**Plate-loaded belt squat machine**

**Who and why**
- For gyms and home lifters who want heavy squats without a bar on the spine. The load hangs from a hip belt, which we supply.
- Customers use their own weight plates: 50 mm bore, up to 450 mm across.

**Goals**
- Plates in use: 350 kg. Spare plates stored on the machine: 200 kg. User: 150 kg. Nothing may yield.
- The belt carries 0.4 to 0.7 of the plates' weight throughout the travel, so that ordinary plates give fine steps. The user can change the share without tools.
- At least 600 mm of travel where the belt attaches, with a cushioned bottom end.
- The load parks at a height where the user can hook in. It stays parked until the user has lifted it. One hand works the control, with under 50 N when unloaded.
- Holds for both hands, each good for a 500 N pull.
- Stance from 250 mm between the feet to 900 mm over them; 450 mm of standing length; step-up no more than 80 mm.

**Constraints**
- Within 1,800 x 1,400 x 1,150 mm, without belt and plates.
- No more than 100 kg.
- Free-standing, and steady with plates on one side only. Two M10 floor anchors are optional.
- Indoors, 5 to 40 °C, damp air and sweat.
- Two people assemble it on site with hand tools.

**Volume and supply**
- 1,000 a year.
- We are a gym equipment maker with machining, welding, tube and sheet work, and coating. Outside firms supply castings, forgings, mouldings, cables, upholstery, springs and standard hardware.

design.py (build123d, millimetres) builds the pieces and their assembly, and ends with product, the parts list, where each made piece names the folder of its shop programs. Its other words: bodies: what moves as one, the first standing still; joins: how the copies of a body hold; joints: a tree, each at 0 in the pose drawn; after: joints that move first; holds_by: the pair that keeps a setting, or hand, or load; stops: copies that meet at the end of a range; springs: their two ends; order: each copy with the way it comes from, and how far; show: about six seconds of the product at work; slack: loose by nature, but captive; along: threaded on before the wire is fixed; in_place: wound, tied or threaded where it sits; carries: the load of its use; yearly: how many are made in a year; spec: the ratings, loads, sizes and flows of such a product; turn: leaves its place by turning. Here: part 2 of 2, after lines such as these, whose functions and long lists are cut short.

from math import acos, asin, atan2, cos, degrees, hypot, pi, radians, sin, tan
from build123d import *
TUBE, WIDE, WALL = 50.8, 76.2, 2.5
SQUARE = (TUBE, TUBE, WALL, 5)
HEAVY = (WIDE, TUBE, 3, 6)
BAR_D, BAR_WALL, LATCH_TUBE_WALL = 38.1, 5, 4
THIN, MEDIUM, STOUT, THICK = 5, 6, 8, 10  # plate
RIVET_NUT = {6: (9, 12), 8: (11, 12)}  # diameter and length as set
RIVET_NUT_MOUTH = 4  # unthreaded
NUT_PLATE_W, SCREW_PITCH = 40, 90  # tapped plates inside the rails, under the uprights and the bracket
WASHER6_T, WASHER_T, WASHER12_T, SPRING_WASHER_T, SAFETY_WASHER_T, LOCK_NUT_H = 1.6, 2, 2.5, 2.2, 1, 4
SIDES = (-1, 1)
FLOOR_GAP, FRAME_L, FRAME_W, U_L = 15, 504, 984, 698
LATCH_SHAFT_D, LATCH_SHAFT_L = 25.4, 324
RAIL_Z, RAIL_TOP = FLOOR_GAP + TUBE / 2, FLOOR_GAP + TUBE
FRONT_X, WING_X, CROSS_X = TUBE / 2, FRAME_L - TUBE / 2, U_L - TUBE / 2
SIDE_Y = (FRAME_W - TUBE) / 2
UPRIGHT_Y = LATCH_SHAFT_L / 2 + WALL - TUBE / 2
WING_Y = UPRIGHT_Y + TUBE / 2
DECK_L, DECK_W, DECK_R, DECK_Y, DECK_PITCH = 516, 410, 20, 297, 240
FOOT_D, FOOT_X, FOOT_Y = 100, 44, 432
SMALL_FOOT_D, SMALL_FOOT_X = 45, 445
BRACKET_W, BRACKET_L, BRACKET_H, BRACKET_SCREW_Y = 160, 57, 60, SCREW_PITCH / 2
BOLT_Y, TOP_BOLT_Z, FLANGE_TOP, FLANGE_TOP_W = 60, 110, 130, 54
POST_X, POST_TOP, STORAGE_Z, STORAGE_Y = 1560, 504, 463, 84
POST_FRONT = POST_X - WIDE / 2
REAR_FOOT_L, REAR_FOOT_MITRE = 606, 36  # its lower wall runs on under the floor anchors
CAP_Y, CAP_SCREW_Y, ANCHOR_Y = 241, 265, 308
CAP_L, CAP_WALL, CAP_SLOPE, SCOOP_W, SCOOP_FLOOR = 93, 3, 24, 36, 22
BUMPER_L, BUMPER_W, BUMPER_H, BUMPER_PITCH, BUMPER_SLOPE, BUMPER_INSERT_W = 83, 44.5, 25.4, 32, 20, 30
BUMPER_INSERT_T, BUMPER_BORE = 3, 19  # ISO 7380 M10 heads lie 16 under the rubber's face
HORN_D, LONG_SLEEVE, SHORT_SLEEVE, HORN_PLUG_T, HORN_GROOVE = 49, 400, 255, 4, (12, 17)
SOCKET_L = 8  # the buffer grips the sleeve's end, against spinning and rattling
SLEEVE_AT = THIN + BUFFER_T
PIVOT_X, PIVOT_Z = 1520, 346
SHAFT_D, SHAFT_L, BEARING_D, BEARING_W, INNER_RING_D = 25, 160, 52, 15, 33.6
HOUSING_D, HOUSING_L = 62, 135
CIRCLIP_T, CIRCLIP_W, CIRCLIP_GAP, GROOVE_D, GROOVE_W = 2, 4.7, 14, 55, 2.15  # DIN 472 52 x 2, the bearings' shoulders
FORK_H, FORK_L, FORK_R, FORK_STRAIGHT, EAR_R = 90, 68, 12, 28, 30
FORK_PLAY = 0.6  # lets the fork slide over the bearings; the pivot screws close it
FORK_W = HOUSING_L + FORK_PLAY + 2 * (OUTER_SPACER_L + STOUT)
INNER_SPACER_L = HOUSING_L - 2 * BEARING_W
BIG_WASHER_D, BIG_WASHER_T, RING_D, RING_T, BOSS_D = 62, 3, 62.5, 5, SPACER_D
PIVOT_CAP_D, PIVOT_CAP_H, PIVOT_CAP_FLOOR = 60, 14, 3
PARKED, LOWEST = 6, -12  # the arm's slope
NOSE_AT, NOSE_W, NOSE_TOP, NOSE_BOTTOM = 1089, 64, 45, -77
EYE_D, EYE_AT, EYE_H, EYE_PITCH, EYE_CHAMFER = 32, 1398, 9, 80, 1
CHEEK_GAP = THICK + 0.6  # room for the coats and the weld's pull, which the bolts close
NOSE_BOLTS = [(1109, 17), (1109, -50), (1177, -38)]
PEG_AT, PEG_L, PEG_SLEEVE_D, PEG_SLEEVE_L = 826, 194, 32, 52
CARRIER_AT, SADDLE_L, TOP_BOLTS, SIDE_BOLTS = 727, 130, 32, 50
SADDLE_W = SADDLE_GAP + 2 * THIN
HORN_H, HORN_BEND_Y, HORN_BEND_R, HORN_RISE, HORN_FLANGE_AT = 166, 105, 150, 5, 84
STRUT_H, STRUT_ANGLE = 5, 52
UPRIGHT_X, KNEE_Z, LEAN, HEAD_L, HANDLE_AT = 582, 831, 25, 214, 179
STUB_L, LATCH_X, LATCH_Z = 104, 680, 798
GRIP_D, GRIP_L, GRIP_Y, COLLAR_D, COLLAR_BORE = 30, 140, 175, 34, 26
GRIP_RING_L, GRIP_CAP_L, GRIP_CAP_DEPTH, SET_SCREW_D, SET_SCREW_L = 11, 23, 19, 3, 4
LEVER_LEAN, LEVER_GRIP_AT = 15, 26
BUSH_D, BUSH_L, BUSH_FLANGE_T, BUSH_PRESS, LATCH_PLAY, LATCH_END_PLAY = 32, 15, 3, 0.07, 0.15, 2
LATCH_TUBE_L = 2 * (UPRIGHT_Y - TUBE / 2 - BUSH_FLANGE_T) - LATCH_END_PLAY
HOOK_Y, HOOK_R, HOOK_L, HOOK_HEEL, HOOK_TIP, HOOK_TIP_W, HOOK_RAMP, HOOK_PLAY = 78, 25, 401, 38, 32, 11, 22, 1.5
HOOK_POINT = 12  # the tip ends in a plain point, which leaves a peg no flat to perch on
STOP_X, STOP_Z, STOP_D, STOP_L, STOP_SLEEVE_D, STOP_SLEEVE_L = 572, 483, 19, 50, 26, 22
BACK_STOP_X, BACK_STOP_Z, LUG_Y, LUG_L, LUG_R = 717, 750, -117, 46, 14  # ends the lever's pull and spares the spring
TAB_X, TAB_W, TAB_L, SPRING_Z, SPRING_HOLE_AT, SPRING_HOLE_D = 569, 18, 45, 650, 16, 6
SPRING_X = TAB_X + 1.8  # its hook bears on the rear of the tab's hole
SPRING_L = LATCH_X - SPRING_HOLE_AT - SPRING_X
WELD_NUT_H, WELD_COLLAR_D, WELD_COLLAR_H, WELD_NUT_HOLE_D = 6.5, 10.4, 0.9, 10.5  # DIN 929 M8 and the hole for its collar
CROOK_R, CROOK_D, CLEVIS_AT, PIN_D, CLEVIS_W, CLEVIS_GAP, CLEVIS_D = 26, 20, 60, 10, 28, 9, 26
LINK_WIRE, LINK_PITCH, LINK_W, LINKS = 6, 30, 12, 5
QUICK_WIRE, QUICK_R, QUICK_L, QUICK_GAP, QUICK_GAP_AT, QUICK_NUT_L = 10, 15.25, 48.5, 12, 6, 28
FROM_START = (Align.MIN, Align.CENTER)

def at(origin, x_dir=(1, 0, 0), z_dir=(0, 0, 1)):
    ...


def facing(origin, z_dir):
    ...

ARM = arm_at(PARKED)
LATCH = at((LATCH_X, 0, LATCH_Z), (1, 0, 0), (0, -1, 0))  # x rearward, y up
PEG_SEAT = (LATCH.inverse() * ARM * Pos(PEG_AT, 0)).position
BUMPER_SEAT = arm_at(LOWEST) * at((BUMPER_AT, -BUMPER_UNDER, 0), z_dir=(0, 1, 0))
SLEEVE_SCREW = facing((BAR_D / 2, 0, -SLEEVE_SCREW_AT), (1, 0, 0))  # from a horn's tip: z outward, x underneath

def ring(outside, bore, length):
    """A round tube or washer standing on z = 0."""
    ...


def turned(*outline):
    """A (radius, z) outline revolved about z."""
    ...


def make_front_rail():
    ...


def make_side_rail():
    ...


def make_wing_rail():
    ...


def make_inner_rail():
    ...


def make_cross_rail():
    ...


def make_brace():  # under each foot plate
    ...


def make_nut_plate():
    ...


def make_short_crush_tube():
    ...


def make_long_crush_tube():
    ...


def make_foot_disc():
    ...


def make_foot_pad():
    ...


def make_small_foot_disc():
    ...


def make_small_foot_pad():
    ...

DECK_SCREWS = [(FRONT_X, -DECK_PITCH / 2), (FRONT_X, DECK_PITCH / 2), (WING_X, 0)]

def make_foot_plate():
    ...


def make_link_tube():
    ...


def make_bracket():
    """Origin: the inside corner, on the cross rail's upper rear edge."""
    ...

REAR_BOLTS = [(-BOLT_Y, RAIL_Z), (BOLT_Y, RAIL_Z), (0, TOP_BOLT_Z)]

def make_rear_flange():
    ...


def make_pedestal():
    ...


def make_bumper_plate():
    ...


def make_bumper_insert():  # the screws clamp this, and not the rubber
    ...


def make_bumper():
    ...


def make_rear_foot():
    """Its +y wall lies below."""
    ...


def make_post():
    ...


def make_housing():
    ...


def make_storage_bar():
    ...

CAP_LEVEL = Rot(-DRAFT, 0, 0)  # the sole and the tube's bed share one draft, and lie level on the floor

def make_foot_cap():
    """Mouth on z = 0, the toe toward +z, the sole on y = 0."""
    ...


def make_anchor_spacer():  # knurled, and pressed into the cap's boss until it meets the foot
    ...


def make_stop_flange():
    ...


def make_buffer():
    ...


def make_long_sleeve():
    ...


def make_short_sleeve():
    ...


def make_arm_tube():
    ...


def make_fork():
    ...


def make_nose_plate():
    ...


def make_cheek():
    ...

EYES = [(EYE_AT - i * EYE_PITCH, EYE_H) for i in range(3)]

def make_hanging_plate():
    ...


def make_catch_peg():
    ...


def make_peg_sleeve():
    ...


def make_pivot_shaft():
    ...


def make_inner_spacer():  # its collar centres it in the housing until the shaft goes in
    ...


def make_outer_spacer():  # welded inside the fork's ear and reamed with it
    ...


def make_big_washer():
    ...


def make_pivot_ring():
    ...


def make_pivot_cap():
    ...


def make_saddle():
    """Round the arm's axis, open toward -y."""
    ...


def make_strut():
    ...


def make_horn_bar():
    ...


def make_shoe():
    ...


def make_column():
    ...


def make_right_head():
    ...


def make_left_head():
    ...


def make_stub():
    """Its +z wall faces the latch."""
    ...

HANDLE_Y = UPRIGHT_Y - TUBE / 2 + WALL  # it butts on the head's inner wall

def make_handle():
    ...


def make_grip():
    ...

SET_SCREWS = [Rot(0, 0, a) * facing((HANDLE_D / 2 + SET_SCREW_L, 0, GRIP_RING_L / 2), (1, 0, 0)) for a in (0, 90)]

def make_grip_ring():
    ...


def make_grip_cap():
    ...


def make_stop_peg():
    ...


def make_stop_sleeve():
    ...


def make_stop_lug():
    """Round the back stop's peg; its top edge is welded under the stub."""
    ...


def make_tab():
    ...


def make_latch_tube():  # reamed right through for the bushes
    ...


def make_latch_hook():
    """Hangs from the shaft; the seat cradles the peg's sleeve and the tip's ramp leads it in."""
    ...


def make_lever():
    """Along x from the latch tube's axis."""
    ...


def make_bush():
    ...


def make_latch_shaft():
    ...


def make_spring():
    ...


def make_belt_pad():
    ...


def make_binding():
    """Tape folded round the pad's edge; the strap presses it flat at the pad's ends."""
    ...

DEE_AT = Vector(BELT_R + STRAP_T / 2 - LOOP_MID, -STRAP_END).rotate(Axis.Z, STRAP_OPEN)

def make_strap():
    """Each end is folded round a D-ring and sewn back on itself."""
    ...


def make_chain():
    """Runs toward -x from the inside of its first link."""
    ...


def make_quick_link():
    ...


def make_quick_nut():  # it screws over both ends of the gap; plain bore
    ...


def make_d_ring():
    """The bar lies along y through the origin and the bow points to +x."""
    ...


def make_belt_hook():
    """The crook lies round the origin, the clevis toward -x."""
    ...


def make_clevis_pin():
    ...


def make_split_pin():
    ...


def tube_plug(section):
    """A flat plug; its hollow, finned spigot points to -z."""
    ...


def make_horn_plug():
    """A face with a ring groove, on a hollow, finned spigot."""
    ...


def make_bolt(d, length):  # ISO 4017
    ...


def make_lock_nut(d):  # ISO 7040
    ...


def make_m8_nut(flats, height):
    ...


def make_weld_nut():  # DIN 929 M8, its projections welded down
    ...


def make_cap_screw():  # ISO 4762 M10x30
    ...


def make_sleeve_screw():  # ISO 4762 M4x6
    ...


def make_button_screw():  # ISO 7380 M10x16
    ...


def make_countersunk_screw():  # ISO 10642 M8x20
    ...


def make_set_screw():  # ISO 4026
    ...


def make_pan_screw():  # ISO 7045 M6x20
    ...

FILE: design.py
def make_circlip():  # as fitted; its taper and lugs are left off
    with BuildPart() as clip:
        with BuildSketch():
            Circle(GROOVE_D / 2)
            Circle(GROOVE_D / 2 - CIRCLIP_W, mode=Mode.SUBTRACT)
            Rectangle(GROOVE_D, CIRCLIP_GAP, align=FROM_START, mode=Mode.SUBTRACT)
        extrude(amount=CIRCLIP_T)
    return clip.part

def make_rivet_nut(d, wall):  # as set, bulged behind the wall; its flush head is left off
    r, length, mouth = RIVET_NUT[d][0] / 2, RIVET_NUT[d][1], d / 2 + 0.7
    return turned((mouth, 0), (r, 0), (r, wall), (r + 1.5, wall), (r + 1.5, wall + 1.5), (r, wall + 1.5), (r, length),
                  (d / 2, length), (d / 2, RIVET_NUT_MOUTH), (mouth, RIVET_NUT_MOUTH))


# ---- Places. Of a pair, copy 1 is on the -y side. A seat's z points out of the face.

FLIP = Rot(180, 0, 0)
UP, DOWN, FORWARD, REARWARD = (0, 0, 1), (0, 0, -1), (-1, 0, 0), (1, 0, 0)
HEADS = [at((UPRIGHT_X, s * UPRIGHT_Y, KNEE_Z), UP, (0, 1, 0)) * Rot(0, 0, LEAN) for s in SIDES]
HANDLE_X, _, HANDLE_Z = (HEADS[0] * Pos(HANDLE_AT, 0, 0)).position
LEVER = LATCH * Rot(0, 0, 90 - LEVER_LEAN)
GRIPS = [at((HANDLE_X, -GRIP_Y, HANDLE_Z), UP, (0, -1, 0)), at((HANDLE_X, GRIP_Y, HANDLE_Z), FORWARD, (0, 1, 0)),
         LEVER * at((LEVER_GRIP_AT, 0, 0), (0, -1, 0), (1, 0, 0))]
GRIP_CAPS = [p * Pos(0, 0, GRIP_RING_L + GRIP_L) for p in GRIPS]
TRAINING_HORNS = [ARM * at((CARRIER_AT, HORN_H, s * HORN_BEND_Y), (0, -1, 0), (0, 0, s)) * Rot(0, -HORN_RISE, 0)
                  * Pos(0, 0, HORN_FLANGE_AT) for s in SIDES]
STORAGE_HORNS = [at((POST_X, s * STORAGE_Y, STORAGE_Z), DOWN, (0, s, 0)) for s in SIDES]
HORNS = TRAINING_HORNS + STORAGE_HORNS
HORN_TIPS = [p * Pos(0, 0, SLEEVE_AT + (LONG_SLEEVE if i < 2 else SHORT_SLEEVE)) for i, p in enumerate(HORNS)]
PIVOT_ENDS = [ARM * facing((0, 0, 0), (0, 0, s)) for s in SIDES]
DECK_SEATS = [Pos(x, s * DECK_Y + y, RAIL_TOP) for s in SIDES for x, y in DECK_SCREWS]
SMALL_FEET = [Pos(SMALL_FOOT_X, s * SIDE_Y) for s in SIDES] + [Pos(CROSS_X, 0)]
CAP_SEATS = [Pos(POST_X, s * CAP_SCREW_Y, FLOOR_GAP) * FLIP for s in SIDES]
SHOES = [Pos(UPRIGHT_X, s * UPRIGHT_Y, RAIL_TOP) for s in SIDES]
SCREW_SEATS = ([Pos(CROSS_X, s * BRACKET_SCREW_Y, RAIL_TOP + THIN) for s in SIDES]
               + [p * Pos(s * SCREW_PITCH / 2, 0, STOUT) for p in SHOES for s in SIDES]
               + [facing((LATCH_X, s * WING_Y, LATCH_Z), (0, s, 0)) for s in SIDES])
BUMPER_SCREWS = [BUMPER_SEAT * Pos(s * BUMPER_PITCH / 2, 0, THICK + BUMPER_INSERT_T) for s in SIDES]
PIVOT_SCREWS = [p * Pos(0, 0, FORK_W / 2 + BIG_WASHER_T + PIVOT_CAP_FLOOR) for p in PIVOT_ENDS]
STUB_TOPS = [Pos(LATCH_X, s * UPRIGHT_Y, LATCH_Z + TUBE / 2) for s in SIDES]
# Through bolts: the head's seat and the thickness clamped
BOLTS_75 = [(facing((U_L + THIN, s * BOLT_Y, RAIL_Z), REARWARD), TUBE + THIN) for s in SIDES]
BOLTS_100 = ([(facing((POST_X + WIDE / 2, y, z), REARWARD), WIDE + MEDIUM) for y, z in REAR_BOLTS]
             + [(ARM * facing((CARRIER_AT + s * TOP_BOLTS, WIDE / 2 + THIN, 0), (0, 1, 0)), WIDE + THIN) for s in SIDES])
BOLTS_80 = [(ARM * Pos(CARRIER_AT + s * SIDE_BOLTS, 0, -SADDLE_W / 2) * FLIP, SADDLE_W) for s in SIDES]
BOLTS_M12 = [(ARM * Pos(x, y, CHEEK_GAP / 2 + THIN), CHEEK_GAP + 2 * THIN) for x, y in NOSE_BOLTS]
BOLTS_M10 = BOLTS_75 + BOLTS_100 + BOLTS_80
WASHER_SEATS = SCREW_SEATS + [p for p, _ in BOLTS_M10] + [p * Pos(0, 0, -grip) * FLIP for p, grip in BOLTS_M10]
WASHER12_SEATS = [p for p, _ in BOLTS_M12] + [p * Pos(0, 0, -grip) * FLIP for p, grip in BOLTS_M12]
EYE = (ARM * Pos(EYE_AT, EYE_H)).position - ((EYE_D - CROOK_D) / 2 - 0.6, 0, 0)
CROOK = Pos(EYE) * Pos(-CROOK_R, 0, 0)
CLEVIS = CROOK * Pos(-CLEVIS_AT, 0, 0)
CHAIN = CLEVIS * Pos(PIN_D / 2 + 0.2, 0, 0)
QUICK = CHAIN * Pos(0.2 - LINKS * LINK_PITCH + QUICK_WIRE / 2 - QUICK_R - QUICK_L / 2, 0, 0)
BELT_HINGE = QUICK * Pos(-QUICK_L / 2, 0, 0)
BELT = BELT_HINGE * Pos(-DEE_AT.X, 0, 0)
STOPS = [facing(p, (0, 1, 0)) for p in ((STOP_X, TUBE / 2 - UPRIGHT_Y, STOP_Z), (BACK_STOP_X, LUG_Y, BACK_STOP_Z))]
SPRING_ENDS = [(x, -HOOK_Y, SPRING_Z) for x in (SPRING_X, SPRING_X + SPRING_L)]


def pattern(piece, places, lift=0):
    return [place * Pos(0, 0, lift) * piece for place in places]


if __name__ == "__main__":
    assembly = Compound(children=[
        at((FRONT_X, -SIDE_Y, RAIL_Z), (0, 1, 0)) * make_front_rail(),  # Front rail-1
        *pattern(make_side_rail(), [at((WING_X, s * SIDE_Y, RAIL_Z), FORWARD, (0, 0, -s)) for s in SIDES]),  # Side rail
        *pattern(make_wing_rail(), [at((WING_X, s * WING_Y, RAIL_Z), (0, s, 0), (0, 0, -s)) for s in SIDES]),  # Wing rail
        *pattern(make_inner_rail(), [at((TUBE, s * UPRIGHT_Y, RAIL_Z), REARWARD, (0, 0, s)) for s in SIDES]),  # Inner rail
        at((CROSS_X, UPRIGHT_Y, RAIL_Z), (0, -1, 0)) * make_cross_rail(),  # Cross rail-1
        *pattern(make_brace(), [at((FRAME_L / 2, s * WING_Y, RAIL_Z), (0, s, 0), (s, 0, 0)) for s in SIDES]),  # Brace
        *pattern(make_short_crush_tube(), [p * Pos(0, 0, -(grip + TUBE) / 2) for p, grip in BOLTS_80]
                 + [p * Pos(0, 0, -grip) for p, grip in BOLTS_75]),  # Short crush tube
        *pattern(make_long_crush_tube(), [p * Pos(0, 0, -WIDE - THIN * (i > 2)) for i, (p, _) in enumerate(BOLTS_100)]),  # Long crush tube
        *pattern(make_foot_disc(), [Pos(FOOT_X, s * FOOT_Y, FLOOR_GAP - THIN) for s in SIDES]),  # Foot disc
        *pattern(make_foot_pad(), [Pos(FOOT_X, s * FOOT_Y, 0) for s in SIDES]),  # Foot pad
        *pattern(make_nut_plate(), [*SHOES, at((CROSS_X, 0, RAIL_TOP), (0, 1, 0))], -WALL - THICK),  # Nut plate
        *pattern(make_small_foot_disc(), SMALL_FEET, FLOOR_GAP - THIN),  # Small foot disc
        *pattern(make_small_foot_pad(), SMALL_FEET),  # Small foot pad
        *pattern(make_m8_nut(13, LOCK_NUT_H), STUB_TOPS),  # Lock nut
        *pattern(make_rivet_nut(8, WALL), [p * FLIP for p in DECK_SEATS]),  # Rivet nut M8
        *pattern(make_rivet_nut(6, HEAVY[2]), [p * FLIP for p in CAP_SEATS]),  # Rivet nut M6
        *pattern(make_foot_plate(), [Pos(0, s * DECK_Y, RAIL_TOP) for s in SIDES]),  # Foot plate
        *pattern(make_countersunk_screw(), DECK_SEATS, THIN - 0.04),  # Plate screw
        Pos(U_L + THIN, 0, RAIL_Z) * make_link_tube(),  # Link tube-1
        Pos(U_L, 0, RAIL_TOP) * make_bracket(),  # Bracket-1
        at((POST_FRONT - MEDIUM, 0, 0), (0, 1, 0), REARWARD) * make_rear_flange(),  # Rear flange-1
        at((CROSS_X, 0, RAIL_TOP + THIN), UP, (0, -1, 0)) * make_pedestal(),  # Pedestal-1
        BUMPER_SEAT * make_bumper_plate(),  # Bumper plate-1
        BUMPER_SEAT * Pos(0, 0, THICK) * make_bumper(),  # Bumper-1
        BUMPER_SEAT * Pos(0, 0, THICK) * make_bumper_insert(),  # Bumper insert-1

        *pattern(ring(16, 10.5, SAFETY_WASHER_T), BUMPER_SCREWS + PIVOT_SCREWS),  # Safety washer
        *pattern(make_button_screw(), BUMPER_SCREWS, SAFETY_WASHER_T),  # Bumper screw

        at((POST_X, -REAR_FOOT_L / 2, RAIL_Z), (0, 1, 0), FORWARD) * make_rear_foot(),  # Rear foot-1
        at((POST_X, 0, RAIL_TOP), UP, (0, 1, 0)) * make_post(),  # Post-1
        ARM * Pos(0, 0, -HOUSING_L / 2) * make_housing(),  # Bearing housing-1
        STORAGE_HORNS[0] * Pos(0, 0, SLEEVE_AT + SHORT_SLEEVE) * FLIP * make_storage_bar(),  # Storage bar-1
        Pos(POST_X, 0, POST_TOP) * tube_plug(HEAVY),  # Post plug-1
        *pattern(make_foot_cap(), [at((POST_X, s * CAP_Y, 0), (-s, 0, 0), (0, s, 0)) * CAP_LEVEL.inverse() for s in SIDES]),  # Foot cap
        *pattern(make_anchor_spacer(), [Pos(POST_X, s * ANCHOR_Y) for s in SIDES]),  # Anchor spacer
        *pattern(ring(18, 6.4, WASHER6_T), CAP_SEATS, CAP_WALL),  # Cap washer
        *pattern(make_pan_screw(), CAP_SEATS, CAP_WALL + WASHER6_T),  # Cap screw
        *pattern(make_stop_flange(), HORNS),  # Stop flange
        *pattern(make_buffer(), HORNS, THIN),  # Buffer ring
        *pattern(make_long_sleeve(), TRAINING_HORNS, SLEEVE_AT - SOCKET_L),  # Long sleeve
        *pattern(make_short_sleeve(), STORAGE_HORNS, SLEEVE_AT - SOCKET_L),  # Short sleeve
        *pattern(make_sleeve_screw(), [p * SLEEVE_SCREW for p in HORN_TIPS]),  # Sleeve screw
        *pattern(make_horn_plug(), HORN_TIPS),  # Horn plug
        *pattern(make_circlip(), PIVOT_ENDS, INNER_SPACER_L / 2 - CIRCLIP_T),  # Circlip
        *pattern(ring(BEARING_D, INNER_RING_D + 0.4, BEARING_W), PIVOT_ENDS, INNER_SPACER_L / 2),  # Bearing outer ring
        *pattern(ring(INNER_RING_D, SHAFT_D, BEARING_W), PIVOT_ENDS, INNER_SPACER_L / 2),  # Bearing inner ring
        ARM * make_inner_spacer(),  # Inner spacer-1
        *pattern(make_outer_spacer(), PIVOT_ENDS, (HOUSING_L + FORK_PLAY) / 2),  # Outer spacer
        ARM * Pos(0, 0, -SHAFT_L / 2) * make_pivot_shaft(),  # Pivot shaft-1
        *pattern(make_big_washer(), PIVOT_ENDS, FORK_W / 2),  # Large washer
        *pattern(make_pivot_ring(), PIVOT_ENDS, FORK_W / 2 + BIG_WASHER_T),  # Pivot ring
        *pattern(make_pivot_cap(), PIVOT_ENDS, FORK_W / 2 + BIG_WASHER_T),  # Pivot cap
        *pattern(make_cap_screw(), PIVOT_SCREWS, SAFETY_WASHER_T),  # Pivot screw
        ARM * make_fork(),  # Fork-1
        ARM * Pos(FORK_L, 0, 0) * make_arm_tube(),  # Arm tube-1
        ARM * at((NOSE_AT - THICK, 0, 0), DOWN, (1, 0, 0)) * make_nose_plate(),  # Nose plate-1
        *pattern(make_cheek(), [ARM * Pos(0, 0, s * (CHEEK_GAP + THIN) / 2) for s in SIDES], -THIN / 2),  # Cheek
        ARM * Pos(0, 0, -THICK / 2) * make_hanging_plate(),  # Hanging plate-1
        ARM * Pos(PEG_AT, 0, -PEG_L / 2) * make_catch_peg(),  # Catch peg-1
        *pattern(make_peg_sleeve(), [ARM * facing((PEG_AT, 0, s * PEG_L / 2), (0, 0, -s)) for s in SIDES]),  # Peg sleeve
        ARM * Pos(CARRIER_AT, 0, 0) * make_saddle(),  # Saddle-1
        *pattern(make_strut(), [ARM * at((CARRIER_AT, STRUT_H, s * SADDLE_W / 2), (0, 0, s), (-s, 0, 0)) * Rot(0, 0, STRUT_ANGLE) for s in SIDES]),  # Strut
        ARM * at((CARRIER_AT, HORN_H, 0), (0, 0, 1), (-1, 0, 0)) * make_horn_bar(),  # Horn bar-1
        *pattern(make_shoe(), SHOES),  # Shoe
        *pattern(make_column(), [at((UPRIGHT_X, s * UPRIGHT_Y, RAIL_TOP + STOUT), UP, (0, 1, 0)) for s in SIDES]),  # Column
        HEADS[0] * make_right_head(),  # Right head-1
        HEADS[1] * make_left_head(),  # Left head-1
        *pattern(make_stub(), [at((UPRIGHT_X + TUBE / 2, s * UPRIGHT_Y, LATCH_Z), REARWARD, (0, -s, 0)) for s in SIDES]),  # Stub
        *pattern(make_weld_nut(), STUB_TOPS, WELD_COLLAR_H - WALL - WELD_NUT_H),  # Weld nut
        *pattern(make_bolt(8, 20), STUB_TOPS, 20 - (TUBE - LATCH_SHAFT_D + LATCH_PLAY) / 2),  # Lock screw
        *pattern(tube_plug(SQUARE), [p * at((HEAD_L, 0, 0), UP, (1, 0, 0)) for p in HEADS]
                 + [at((UPRIGHT_X + TUBE / 2 + STUB_L, s * UPRIGHT_Y, LATCH_Z), UP, REARWARD) for s in SIDES]),  # Square plug
        *pattern(make_handle(), GRIPS[:2], HANDLE_Y - GRIP_Y),  # Handle
        *pattern(make_grip_ring(), GRIPS),  # Grip ring
        *pattern(make_grip(), GRIPS, GRIP_RING_L),  # Grip
        *pattern(make_grip_cap(), GRIP_CAPS),  # Grip cap
        *pattern(make_set_screw(), [p * q for pair in zip(GRIPS, GRIP_CAPS) for p in pair for q in SET_SCREWS]),  # Set screw
        *pattern(make_stop_peg(), STOPS),  # Stop peg
        *pattern(make_stop_sleeve(), STOPS, STOP_L - STOP_SLEEVE_L),  # Stop sleeve
        at(STOPS[1].position, REARWARD, (0, -1, 0)) * make_stop_lug(),  # Stop lug-1
        at((TAB_X, TUBE / 2 - UPRIGHT_Y, SPRING_Z - THIN / 2), (0, 1, 0)) * make_tab(),  # Spring tab-1
        at(SPRING_ENDS[0], UP, REARWARD) * make_spring(),  # Latch spring-1
        LATCH * Pos(0, 0, -LATCH_TUBE_L / 2) * make_latch_tube(),  # Latch tube-1
        *pattern(make_latch_hook(), [LATCH * Pos(0, 0, -s * HOOK_Y) for s in SIDES], -THICK / 2),  # Latch hook
        LEVER * make_lever(),  # Lever-1
        *pattern(make_bush(), [facing((LATCH_X, s * LATCH_TUBE_L / 2, LATCH_Z), (0, -s, 0)) for s in SIDES], -BUSH_FLANGE_T),  # Bush
        LATCH * Pos(0, 0, -LATCH_SHAFT_L / 2) * make_latch_shaft(),  # Latch shaft-1
        *pattern(ring(20, 10.5, WASHER_T), WASHER_SEATS),  # Washer M10
        *pattern(ring(18, 10.2, SPRING_WASHER_T), SCREW_SEATS, WASHER_T),  # Spring washer
        *pattern(make_bolt(10, 30), SCREW_SEATS, WASHER_T + SPRING_WASHER_T),  # Screw M10x30
        *pattern(make_bolt(10, 75), [p for p, _ in BOLTS_75], WASHER_T),  # Bolt M10x75
        *pattern(make_bolt(10, 100), [p for p, _ in BOLTS_100], WASHER_T),  # Bolt M10x100
        *pattern(make_bolt(10, 80), [p for p, _ in BOLTS_80], WASHER_T),  # Bolt M10x80
        *pattern(make_lock_nut(10), WASHER_SEATS[-len(BOLTS_M10):], WASHER_T),  # Nut M10
        *pattern(ring(24, 13, WASHER12_T), WASHER12_SEATS),  # Washer M12
        *pattern(make_bolt(12, 45), WASHER12_SEATS[:3], WASHER12_T),  # Bolt M12x45
        *pattern(make_lock_nut(12), WASHER12_SEATS[3:], WASHER12_T),  # Nut M12
        CROOK * make_belt_hook(),  # Belt hook-1
        CLEVIS * at((0, -CLEVIS_W / 2, 0), UP, (0, -1, 0)) * make_clevis_pin(),  # Clevis pin-1
        CLEVIS * Pos(0, CLEVIS_W / 2 + 2, 0) * Rot(0, 0, 90) * make_split_pin(),  # Split pin-1
        CHAIN * make_chain(),  # Chain-1
        QUICK * make_quick_link(),  # Quick link-1
        QUICK * facing((QUICK_GAP_AT, QUICK_R, 0), REARWARD) * make_quick_nut(),  # Quick link nut-1
        *pattern(make_d_ring(), [BELT * at((DEE_AT.X, s * DEE_AT.Y, 0), (0, -s, 0), (1, 0, 0)) for s in SIDES]),  # D-ring
        BELT * make_strap(),  # Belt strap-1
        BELT * make_belt_pad(),  # Belt pad-1
        BELT * make_binding(),  # Belt binding-1
    ])


def c(name, *numbers):
    return [f"{name}-{n}" for n in numbers or (1,)]


def every(name, count):
    return c(name, *range(1, count + 1))


def made(material, finish, *names):
    return {n: {"folder": n.lower().replace(" ", "_"), "material": material, "finish": finish} for n in names}


def female(d, start, end):
    return [{"male": False, "d": d, "pitch": {6: 1, 8: 1.25}[d], "from": [0, 0, start], "to": [0, 0, end]}]


def steel_part(name, **more):
    return {"bought": name, "material": "steel", "finish": "zinc steel", **more}


def plug(name):
    return {"bought": name, "material": "LDPE", "finish": BLACK}


def out_of(place, axis=(0, 0, 1)):
    """A place's own axis, seen in the product."""
    return [round(v, 6) for v in (place * Pos(axis)).position - place.position]


def put(copies, way=None, travel=60):
    copies = [copies] if isinstance(copies, str) else copies
    return {"put": copies, "from": list(way), "travel": travel} if way else {"put": copies}


def each(name, places, travel=60, first=1):
    """One step a copy, each along its seat's z."""
    return [put(f"{name}-{first + i}", out_of(p), travel) for i, p in enumerate(places)]


def pair(name, travel=60, first=1):
    """A copy from each side."""
    return [put(f"{name}-{first + i}", (0, s, 0), travel) for i, s in enumerate(SIDES)]


def screws(*numbers):
    way = out_of(SCREW_SEATS[numbers[0] - 1])
    return [put(c(name, *numbers), way, 40) for name in ("Washer M10", "Spring washer", "Screw M10x30")]


def bolts(copies, *numbers):
    way = Vector(out_of(BOLTS_M10[numbers[0] - 1][0]))
    heads = [n + len(SCREW_SEATS) for n in numbers]
    return [put(c("Washer M10", *heads), way, 20), put(copies, way, 105),
            put(c("Washer M10", *[n + len(BOLTS_M10) for n in heads]), -way), put(c("Nut M10", *numbers), -way)]


def grip_set(n):
    way = out_of(GRIPS[n - 1])
    return [put(f"Grip ring-{n}", way, 200), put(f"Grip-{n}", way, 200), put(f"Grip cap-{n}", way, 40),
            *each("Set screw", [p * q for p in (GRIPS[n - 1], GRIP_CAPS[n - 1]) for q in SET_SCREWS], 10, 4 * n - 3)]


def locked(n):
    """The lock nut is run up its screw before that goes in."""
    screw = f"Lock screw-{n}"
    return [{"group": screw, "steps": [put(screw), put(f"Lock nut-{n}", DOWN, 30)]}, put(f"@{screw}", UP, 40)]


def horn_set(sleeve, horns, first):
    return [*each("Buffer ring", horns, 450, first), *each(sleeve, horns, 420),
            *each("Sleeve screw", [p * SLEEVE_SCREW for p in horns], 20, first), *each("Horn plug", horns, 30, first)]


def upright(n, head, extras=()):
    side = (0, SIDES[n - 1], 0)
    return {"group": f"upright {n}", "steps": [
        put(f"Stub-{n}"), {"put": [f"Weld nut-{n}"], "path": [[0, 0, -2], [60, 0, 0]]},
        put(f"Column-{n}", FORWARD), put(f"Shoe-{n}", DOWN), put(head, UP),
        put(f"Handle-{n}", side, 80), *extras, put(f"Square plug-{n}", out_of(HEADS[0], (1, 0, 0))),
        put(f"Square plug-{n + 2}", REARWARD), *grip_set(n)]}


def joined(kind, *rows):
    """Each row: a copy, then the copies that are joined to it."""
    return [[first, other, kind] for first, *others in rows for other in others]


ALONG_ARM, ABOVE_ARM = Vector(out_of(ARM, (1, 0, 0))), Vector(out_of(ARM, (0, 1, 0)))
LATCH_REACH = Vector(LATCH_X - PIVOT_X, LATCH_Z - PIVOT_Z)
LIFT = degrees(atan2(LATCH_REACH.Y, -LATCH_REACH.X) - asin((WIDE + BAR_D) / 2 / LATCH_REACH.length)) - PARKED
STOP_REACH = Vector(LATCH_X - STOP_X, LATCH_Z - STOP_Z)
SWING = degrees(atan2(STOP_REACH.X, STOP_REACH.Y) - asin((HOOK_R + STOP_SLEEVE_D / 2) / STOP_REACH.length))
BACK_REACH = Vector(BACK_STOP_X - LATCH_X, LATCH_Z - BACK_STOP_Z)
HOOK_TAPER = atan2(HOOK_R - PEG_SEAT.X + PEG_SLEEVE_D / 2 + HOOK_PLAY, -PEG_SEAT.Y)
PULLED = degrees(asin((HOOK_R * cos(HOOK_TAPER) + STOP_SLEEVE_D / 2) / BACK_REACH.length) - atan2(BACK_REACH.X, BACK_REACH.Y) - HOOK_TAPER)
PAINT, BLACK = "light grey paint", "black plastic"

product = {
    "name": "Belt squat machine",
    "yearly": 1000,
    "pieces": {
        **made("structural steel S355", PAINT, "Front rail", "Side rail", "Wing rail", "Inner rail", "Cross rail", "Link tube",
               "Rear foot", "Post", "Storage bar", "Arm tube", "Horn bar", "Strut", "Column", "Right head", "Left head", "Stub",
               "Rear flange", "Catch peg", "Shoe", "Latch tube", "Latch hook"),
        **made("structural steel S355", PAINT, "Fork", "Saddle"),  # S355MC, which bends at one thickness
        **made("mild steel S235", PAINT, "Brace", "Nut plate", "Short crush tube", "Long crush tube", "Foot disc", "Small foot disc",
               "Bracket", "Pedestal", "Bumper plate", "Bearing housing", "Stop flange", "Nose plate", "Cheek", "Handle",
               "Stop peg", "Stop lug", "Spring tab", "Lever", "Outer spacer"),
        **made("mild steel S235", "#a4a8ad paint", "Foot plate"),
        **made("structural steel S355", "zinc steel", "Hanging plate"),
        **made("mild steel S235", "zinc steel", "Large washer", "Inner spacer", "Bumper insert", "Anchor spacer"),
        **made("steel C45", "blackened steel", "Pivot shaft", "Latch shaft"),
        **made("aluminium 6061-T6", "aluminium", "Grip ring", "Grip cap", "Pivot cap"),
        **made("phosphor bronze", "bronze", "Bush"),
        **made("spring steel", "blackened steel", "Latch spring"),
        **made("PP", BLACK, "Foot cap", "Pivot ring", "Long sleeve", "Short sleeve"),
        **made("PA6", BLACK, "Peg sleeve"),
        **made("rubber", "black rubber", "Foot pad", "Small foot pad", "Bumper", "Buffer ring", "Stop sleeve", "Grip"),
        **made("fabric", "black fabric", "Belt strap"),  # polyester webbing
        **made("fabric", "dark grey fabric", "Belt pad"),  # nylon cloth on a foam backing

        **{name: {"bought": size} for name, size in {
            "Plate screw": "ISO10642 M8x20", "Bumper screw": "ISO7380 M10x16", "Cap screw": "ISO7045 M6x20",
            "Pivot screw": "ISO4762 M10x30", "Lock screw": "ISO4017 M8x20", "Set screw": "ISO4026 M3x4", "Lock nut": "ISO4035 M8",
            "Screw M10x30": "ISO4017 M10x30", "Bolt M10x75": "ISO4017 M10x75", "Bolt M10x80": "ISO4017 M10x80",
            "Bolt M10x100": "ISO4017 M10x100", "Bolt M12x45": "ISO4017 M12x45", "Nut M10": "ISO7040 M10",
            "Nut M12": "ISO7040 M12", "Washer M10": "ISO7089 M10", "Washer M12": "ISO7089 M12", "Sleeve screw": "ISO4762 M4x6",
            "Bearing outer ring": "BEARING 6205", "Bearing inner ring": "BEARING 6205"}.items()},  # 6205-2Z C3
        **{f"Rivet nut M{d}": steel_part(f"blind rivet nut M{d}, reduced head", set=True, threads=female(d, RIVET_NUT_MOUTH, length))
           for d, (_, length) in RIVET_NUT.items()},  # knurled against turning
        "Weld nut": steel_part("weld nut DIN 929 M8, plain", finish=PAINT, threads=female(8, 0, WELD_NUT_H)),
        "Circlip": steel_part("internal circlip DIN 472 52 x 2", material="spring steel", finish="blackened steel", flexible=True),
        "Cap washer": steel_part("large washer ISO 7093 M6"),
        "Spring washer": steel_part("spring washer DIN 127 M10"),
        "Safety washer": steel_part("ribbed safety washer 10.5 x 16 x 1"),
        "Square plug": plug("ribbed tube insert 50.8 x 50.8"),
        "Post plug": plug("ribbed tube insert 76.2 x 50.8"),
        "Horn plug": plug("ribbed end cap 46 for tube 38.1"),
        "Belt binding": {"bought": "polyester binding tape 25 x 1", "material": "fabric", "finish": "black fabric"},
        "Belt hook": steel_part("forged clevis slip hook 1/4 in, grade 43, working load 11 kN"),
        "Clevis pin": steel_part("clevis pin ISO 2341 10 x 35"),
        "Split pin": steel_part("split pin ISO 1234 3.2 x 18"),
        "Chain": steel_part("welded link chain 6 x 30, five links, working load 4 kN"),
        "Quick link": steel_part("quick link 10 mm, working load 10 kN"),
        "Quick link nut": steel_part("quick link 10 mm, working load 10 kN"),
        "D-ring": steel_part("welded D-ring 50 x 6, working load 3 kN"),
    },
    "bodies": {
        "frame": ["Front rail-1"],
        "arm": [*[f"{n}-1" for n in ("Fork", "Arm tube", "Nose plate", "Hanging plate", "Catch peg", "Saddle", "Horn bar",
                                     "Pivot shaft", "Inner spacer")],
                *[f"{n}-{i}" for i in (1, 2) for n in ("Cheek", "Peg sleeve", "Strut", "Stop flange", "Buffer ring", "Long sleeve",
                                                      "Sleeve screw", "Horn plug", "Bearing inner ring", "Outer spacer", "Large washer",
                                                      "Pivot ring", "Pivot cap", "Pivot screw", "Bolt M10x80", "Short crush tube")],
                *c("Long crush tube", 4, 5), *c("Bolt M10x100", 4, 5), *c("Nut M10", 6, 7, 8, 9), *c("Washer M10", 14, 15, 16, 17, 23, 24, 25, 26),
                *every("Bolt M12x45", 3), *every("Nut M12", 3), *every("Washer M12", 6), *c("Safety washer", 3, 4)],
        "latch": ["Latch tube-1", "Lever-1", "Grip ring-3", "Grip-3", "Grip cap-3", *c("Set screw", 9, 10, 11, 12),
                  *every("Latch hook", 2), *every("Bush", 2)],
        "chain": ["Belt hook-1", "Clevis pin-1", "Split pin-1", "Chain-1", "Quick link-1", "Quick link nut-1"],
        "belt": ["Belt strap-1", "Belt pad-1", "Belt binding-1", *every("D-ring", 2)],
    },
    "joins": [
        *joined("weld",  # MIG; weld nuts by their projections; plug welds and crush tubes are chamfered and dressed flush
                ["Front rail-1", *every("Side rail", 2), *every("Inner rail", 2), *every("Foot disc", 2)],
                ["Cross rail-1", *every("Inner rail", 2), *c("Short crush tube", 3, 4), "Nut plate-3", "Small foot disc-3"],
                ["Rear foot-1", *every("Long crush tube", 2)], ["Post-1", "Long crush tube-3"],
                ["Arm tube-1", *every("Short crush tube", 2), *c("Long crush tube", 4, 5)],
                *[[f"{n}-{i}", f"Side rail-{i}", f"Inner rail-{i}"] for i in (1, 2) for n in ("Wing rail", "Brace")],
                *[[f"Side rail-{i}", f"Foot disc-{i}", f"Small foot disc-{i}"] for i in (1, 2)],
                *[[f"Inner rail-{i}", f"Nut plate-{i}"] for i in (1, 2)],
                ["Link tube-1", "Bracket-1", "Rear flange-1"], ["Pedestal-1", "Bracket-1", "Bumper plate-1"],
                ["Post-1", "Rear foot-1", "Bearing housing-1", "Storage bar-1"], ["Storage bar-1", *c("Stop flange", 3, 4)],
                ["Arm tube-1", "Fork-1", "Nose plate-1", "Catch peg-1"], ["Nose plate-1", *every("Cheek", 2)],
                ["Fork-1", *every("Outer spacer", 2)], ["Stop lug-1", "Stub-1", "Stop peg-2"],
                ["Saddle-1", *every("Strut", 2)], ["Horn bar-1", *every("Strut", 2), *every("Stop flange", 2)],
                ["Column-1", "Shoe-1", "Right head-1", "Stub-1", "Stop peg-1", "Spring tab-1"],
                ["Column-2", "Shoe-2", "Left head-1", "Stub-2"], ["Right head-1", "Handle-1"], ["Left head-1", "Handle-2"],
                ["Stub-1", "Weld nut-1"], ["Stub-2", "Weld nut-2"], ["Latch tube-1", "Lever-1", *every("Latch hook", 2)]),
        *joined("crimp",
                ["Front rail-1", *c("Rivet nut M8", 1, 2, 4, 5)], ["Wing rail-1", "Rivet nut M8-3"], ["Wing rail-2", "Rivet nut M8-6"],
                ["Rear foot-1", *every("Rivet nut M6", 2)]),
        *joined("press",
                ["Bearing housing-1", *every("Bearing outer ring", 2)], ["Latch tube-1", *every("Bush", 2)],
                ["Horn bar-1", *every("Buffer ring", 2), *every("Horn plug", 2)],
                ["Storage bar-1", *c("Buffer ring", 3, 4), *c("Horn plug", 3, 4)],
                *zip(every("Buffer ring", 4), every("Long sleeve", 2) + every("Short sleeve", 2)),
                *zip(every("Foot cap", 2), every("Anchor spacer", 2)),
                ["Catch peg-1", *every("Peg sleeve", 2)], *zip(every("Stop peg", 2), every("Stop sleeve", 2)), ["Post-1", "Post plug-1"],
                ["Right head-1", "Square plug-1"], ["Left head-1", "Square plug-2"], ["Stub-1", "Square plug-3"],
                ["Stub-2", "Square plug-4"], ["Handle-1", "Grip-1"], ["Handle-2", "Grip-2"], ["Lever-1", "Grip-3"],
                ["Clevis pin-1", "Split pin-1"]),  # the split pin is loose in its hole and held by its spread legs
        *joined("snap", ["Bearing housing-1", *every("Circlip", 2)]),
        *joined("overmould", ["Bumper-1", "Bumper insert-1"]),
        *joined("glue", *zip(every("Foot disc", 2) + every("Small foot disc", 3), every("Foot pad", 2) + every("Small foot pad", 3))),
        *joined("sew", ["Belt pad-1", "Belt binding-1", "Belt strap-1"]),  # each tail is also box-stitched to the strap
        *joined("linked", ["Chain-1", "Clevis pin-1", "Quick link-1"], ["Clevis pin-1", "Belt hook-1"]),
    ],
    "joints": [
        {"name": "squat", "type": "hinge", "on": "frame", "moves": "arm", "at": [PIVOT_X, 0, PIVOT_Z], "axis": [0, 1, 0],
         "range": [LOWEST - PARKED, LIFT], "after": {"latch": SWING, "hook": 60},
         "holds_by": "hand"},  # the user's hips carry it in a set, and the latch hooks when it is parked
        {"name": "latch", "type": "hinge", "on": "frame", "moves": "latch", "at": [LATCH_X, 0, LATCH_Z], "axis": [0, 1, 0],
         "range": [PULLED, SWING], "after": {"squat": 8},
         "holds_by": "hand"},  # a hand shuts it, the parked pegs keep it shut, and its spring keeps it open
        {"name": "hook", "type": "hinge", "on": "arm", "moves": "chain", "at": list(EYE), "axis": [0, 1, 0],
         "slack": True},
        {"name": "belt", "type": "hinge", "on": "chain", "moves": "belt", "at": list(BELT_HINGE.position), "axis": [0, 1, 0],
         "slack": True},
    ],
    "stops": [{"joint": "squat", "at": LOWEST - PARKED, "between": ["Arm tube-1", "Bumper-1"]},
              {"joint": "squat", "at": LIFT, "between": ["Arm tube-1", "Latch tube-1"]},
              {"joint": "latch", "at": SWING, "between": ["Latch hook-1", "Stop sleeve-1"]},
              {"joint": "latch", "at": PULLED, "between": ["Latch hook-1", "Stop sleeve-2"]}],
    "springs": [{"copy": "Latch spring-1", "from": ["frame", SPRING_ENDS[0]], "to": ["latch", SPRING_ENDS[1]]}],
    "order": [  # each weldment is reamed and powder coated before anything is set, pressed or screwed into it
        put("Front rail-1"), put(every("Inner rail", 2), REARWARD), put(every("Nut plate", 2), REARWARD, 190),
        {"group": "cross rail", "steps": [
            put("Cross rail-1"), put("Nut plate-3", (0, 1, 0), 240), put(c("Short crush tube", 3, 4), REARWARD)]},
        put("@cross rail", REARWARD),
        put(every("Brace", 2), UP), put(every("Wing rail", 2), UP), *pair("Side rail"),
        put(every("Foot disc", 2) + every("Small foot disc", 3), DOWN), put(every("Rivet nut M8", 6), UP, 30),
        put(every("Foot pad", 2) + every("Small foot pad", 3), DOWN),
        put(every("Foot plate", 2), UP), put(every("Plate screw", 6), UP, 30),
        {"group": "connecting frame", "steps": [
            put("Link tube-1"), put("Bracket-1", FORWARD), put("Rear flange-1", REARWARD), put("Pedestal-1", UP),
            put("Bumper plate-1", UP),
            {"group": "bumper", "steps": [put("Bumper insert-1"), put("Bumper-1", out_of(BUMPER_SEAT))]}, put("@bumper", UP),
            *[put(every(name, 2), out_of(BUMPER_SEAT), 40) for name in ("Safety washer", "Bumper screw")]]},
        put("@connecting frame", UP, 80), *screws(1, 2), *bolts(every("Bolt M10x75", 2), 1, 2),
        {"group": "rear stand", "steps": [
            put("Post-1"), put("Bearing housing-1", FORWARD),  # the housing is bored now, before foot and bar stand in the spindle's way
            put("Rear foot-1", DOWN), put(every("Long crush tube", 3), REARWARD, 90), put("Storage bar-1", (0, -1, 0), 420),
            *pair("Stop flange", 300, 3), put("Post plug-1", UP), put(every("Rivet nut M6", 2), DOWN, 30),
            *pair("Foot cap"), put(every("Cap washer", 2), DOWN, 40), put(every("Cap screw", 2), DOWN, 40),
            put(every("Anchor spacer", 2), DOWN, 30), *horn_set("Short sleeve", STORAGE_HORNS, 3),
            put("Circlip-1", (0, -1, 0), 30), put(["Bearing outer ring-1", "Bearing inner ring-1"], (0, -1, 0), 30),
            put("Inner spacer-1", (0, 1, 0), 140), put("Circlip-2", (0, 1, 0), 30),
            put(["Bearing outer ring-2", "Bearing inner ring-2"], (0, 1, 0), 30)]},
        put("@rear stand", REARWARD), *bolts(every("Bolt M10x100", 3), 3, 4, 5),
        {"group": "arm", "steps": [
            put("Fork-1"), put(every("Outer spacer", 2), -ALONG_ARM), put("Arm tube-1", ALONG_ARM),
            put("Nose plate-1", ALONG_ARM), put(every("Cheek", 2), ALONG_ARM),
            put(every("Short crush tube", 2), (0, 1, 0)), put(c("Long crush tube", 4, 5), ABOVE_ARM, 90),
            put("Catch peg-1", (0, -1, 0), 140), *pair("Peg sleeve")]},
        put("@arm", ALONG_ARM, 80), put("Pivot shaft-1", (0, -1, 0), 180),
        *pair("Large washer"), *pair("Pivot ring"), *pair("Pivot cap"), *pair("Safety washer", 20, 3), *pair("Pivot screw"),
        put("Hanging plate-1", ALONG_ARM, 120), put(c("Washer M12", 1, 2, 3), (0, 1, 0)), put(every("Bolt M12x45", 3), (0, 1, 0)),
        put(c("Washer M12", 4, 5, 6), (0, -1, 0)), put(every("Nut M12", 3), (0, -1, 0)),
        {"group": "carrier", "steps": [
            put("Saddle-1"), *pair("Strut"), put("Horn bar-1", ABOVE_ARM), *each("Stop flange", TRAINING_HORNS, 450),
            *horn_set("Long sleeve", TRAINING_HORNS, 1)]},
        put("@carrier", ABOVE_ARM, 100), *bolts(c("Bolt M10x100", 4, 5), 6, 7), *bolts(every("Bolt M10x80", 2), 8, 9),
        upright(2, "Left head-1"), put("@upright 2", UP), *screws(5, 6),
        {"group": "latch", "steps": [
            put("Latch tube-1"), *pair("Latch hook"), put("Lever-1", out_of(GRIPS[2])), *pair("Bush", 30), *grip_set(3)]},
        {"put": ["@latch"], "path": [[-4, 0, -HOOK_TIP - HOOK_POINT], [-75, 0, 0], [0, 0, 700]]},
        put("Latch shaft-1", (0, -1, 0), 340), *screws(8),
        upright(1, "Right head-1", [put("Stop lug-1", DOWN), put([*every("Stop peg", 2), "Spring tab-1"], (0, 1, 0)),
                                    put(every("Stop sleeve", 2), (0, 1, 0))]),
        put("@upright 1", (0, -1, 0), 80), *screws(3, 4), *screws(7),
        *locked(1), *locked(2), put("Latch spring-1", (0, 1, 0), 30),
        {"group": "belt", "steps": [  # the belt is sewn round its rings first, and the link's nut shut last
            put(["Quick link-1", "Quick link nut-1"]), {"put": every("D-ring", 2), "along": "Quick link-1"},
            {"put": ["Chain-1"], "along": "Quick link-1"}, {"put": ["Belt strap-1"], "in_place": "threaded"},
            put("Belt pad-1", UP, 120), {"put": ["Belt binding-1"], "in_place": "wound"},  # folded round the edge as it is sewn
            put("Belt hook-1", REARWARD), put("Clevis pin-1", (0, -1, 0)), put("Split pin-1", UP, 30)]},
        {**put("@belt", FORWARD, 80), "turn": {"at": list(CROOK.position), "axis": UP, "angle": -150}},
    ],
    "show": [{"move": {"hook": 60, "belt": -45}, "seconds": 0.7}, {"move": {"squat": 4}, "seconds": 0.4},
             {"move": {"squat": 10, "latch": SWING}, "seconds": 0.6}, {"move": {"squat": -16}, "seconds": 1.3},
             {"move": {"squat": 10}, "seconds": 1.3}, {"move": {"latch": PULLED}, "seconds": 0.5},
             {"move": {"squat": 4, "latch": 0}, "seconds": 0.4}, {"move": {"squat": 0}, "seconds": 0.4},
             {"move": {"hook": 0, "belt": 0}, "seconds": 0.6}],
    "carries": [{"on": every("Long sleeve", 2), "newtons": 3430}, {"on": every("Short sleeve", 2), "newtons": 1960},
                {"on": every("Foot plate", 2), "newtons": 3700}],  # a 150 kg user and the belt's pull
    "spec": {"size": [None, 1250, 1040], "grams": 88000,
             "loads": [{"on": "Handle-1", "newtons": 500, "way": FORWARD}, {"joint": "latch", "newtons": 150},
                       {"on": "Hanging plate-1", "newtons": 2230, "way": UP, "at": list((ARM * Pos(EYES[-1])).position)}]},
}
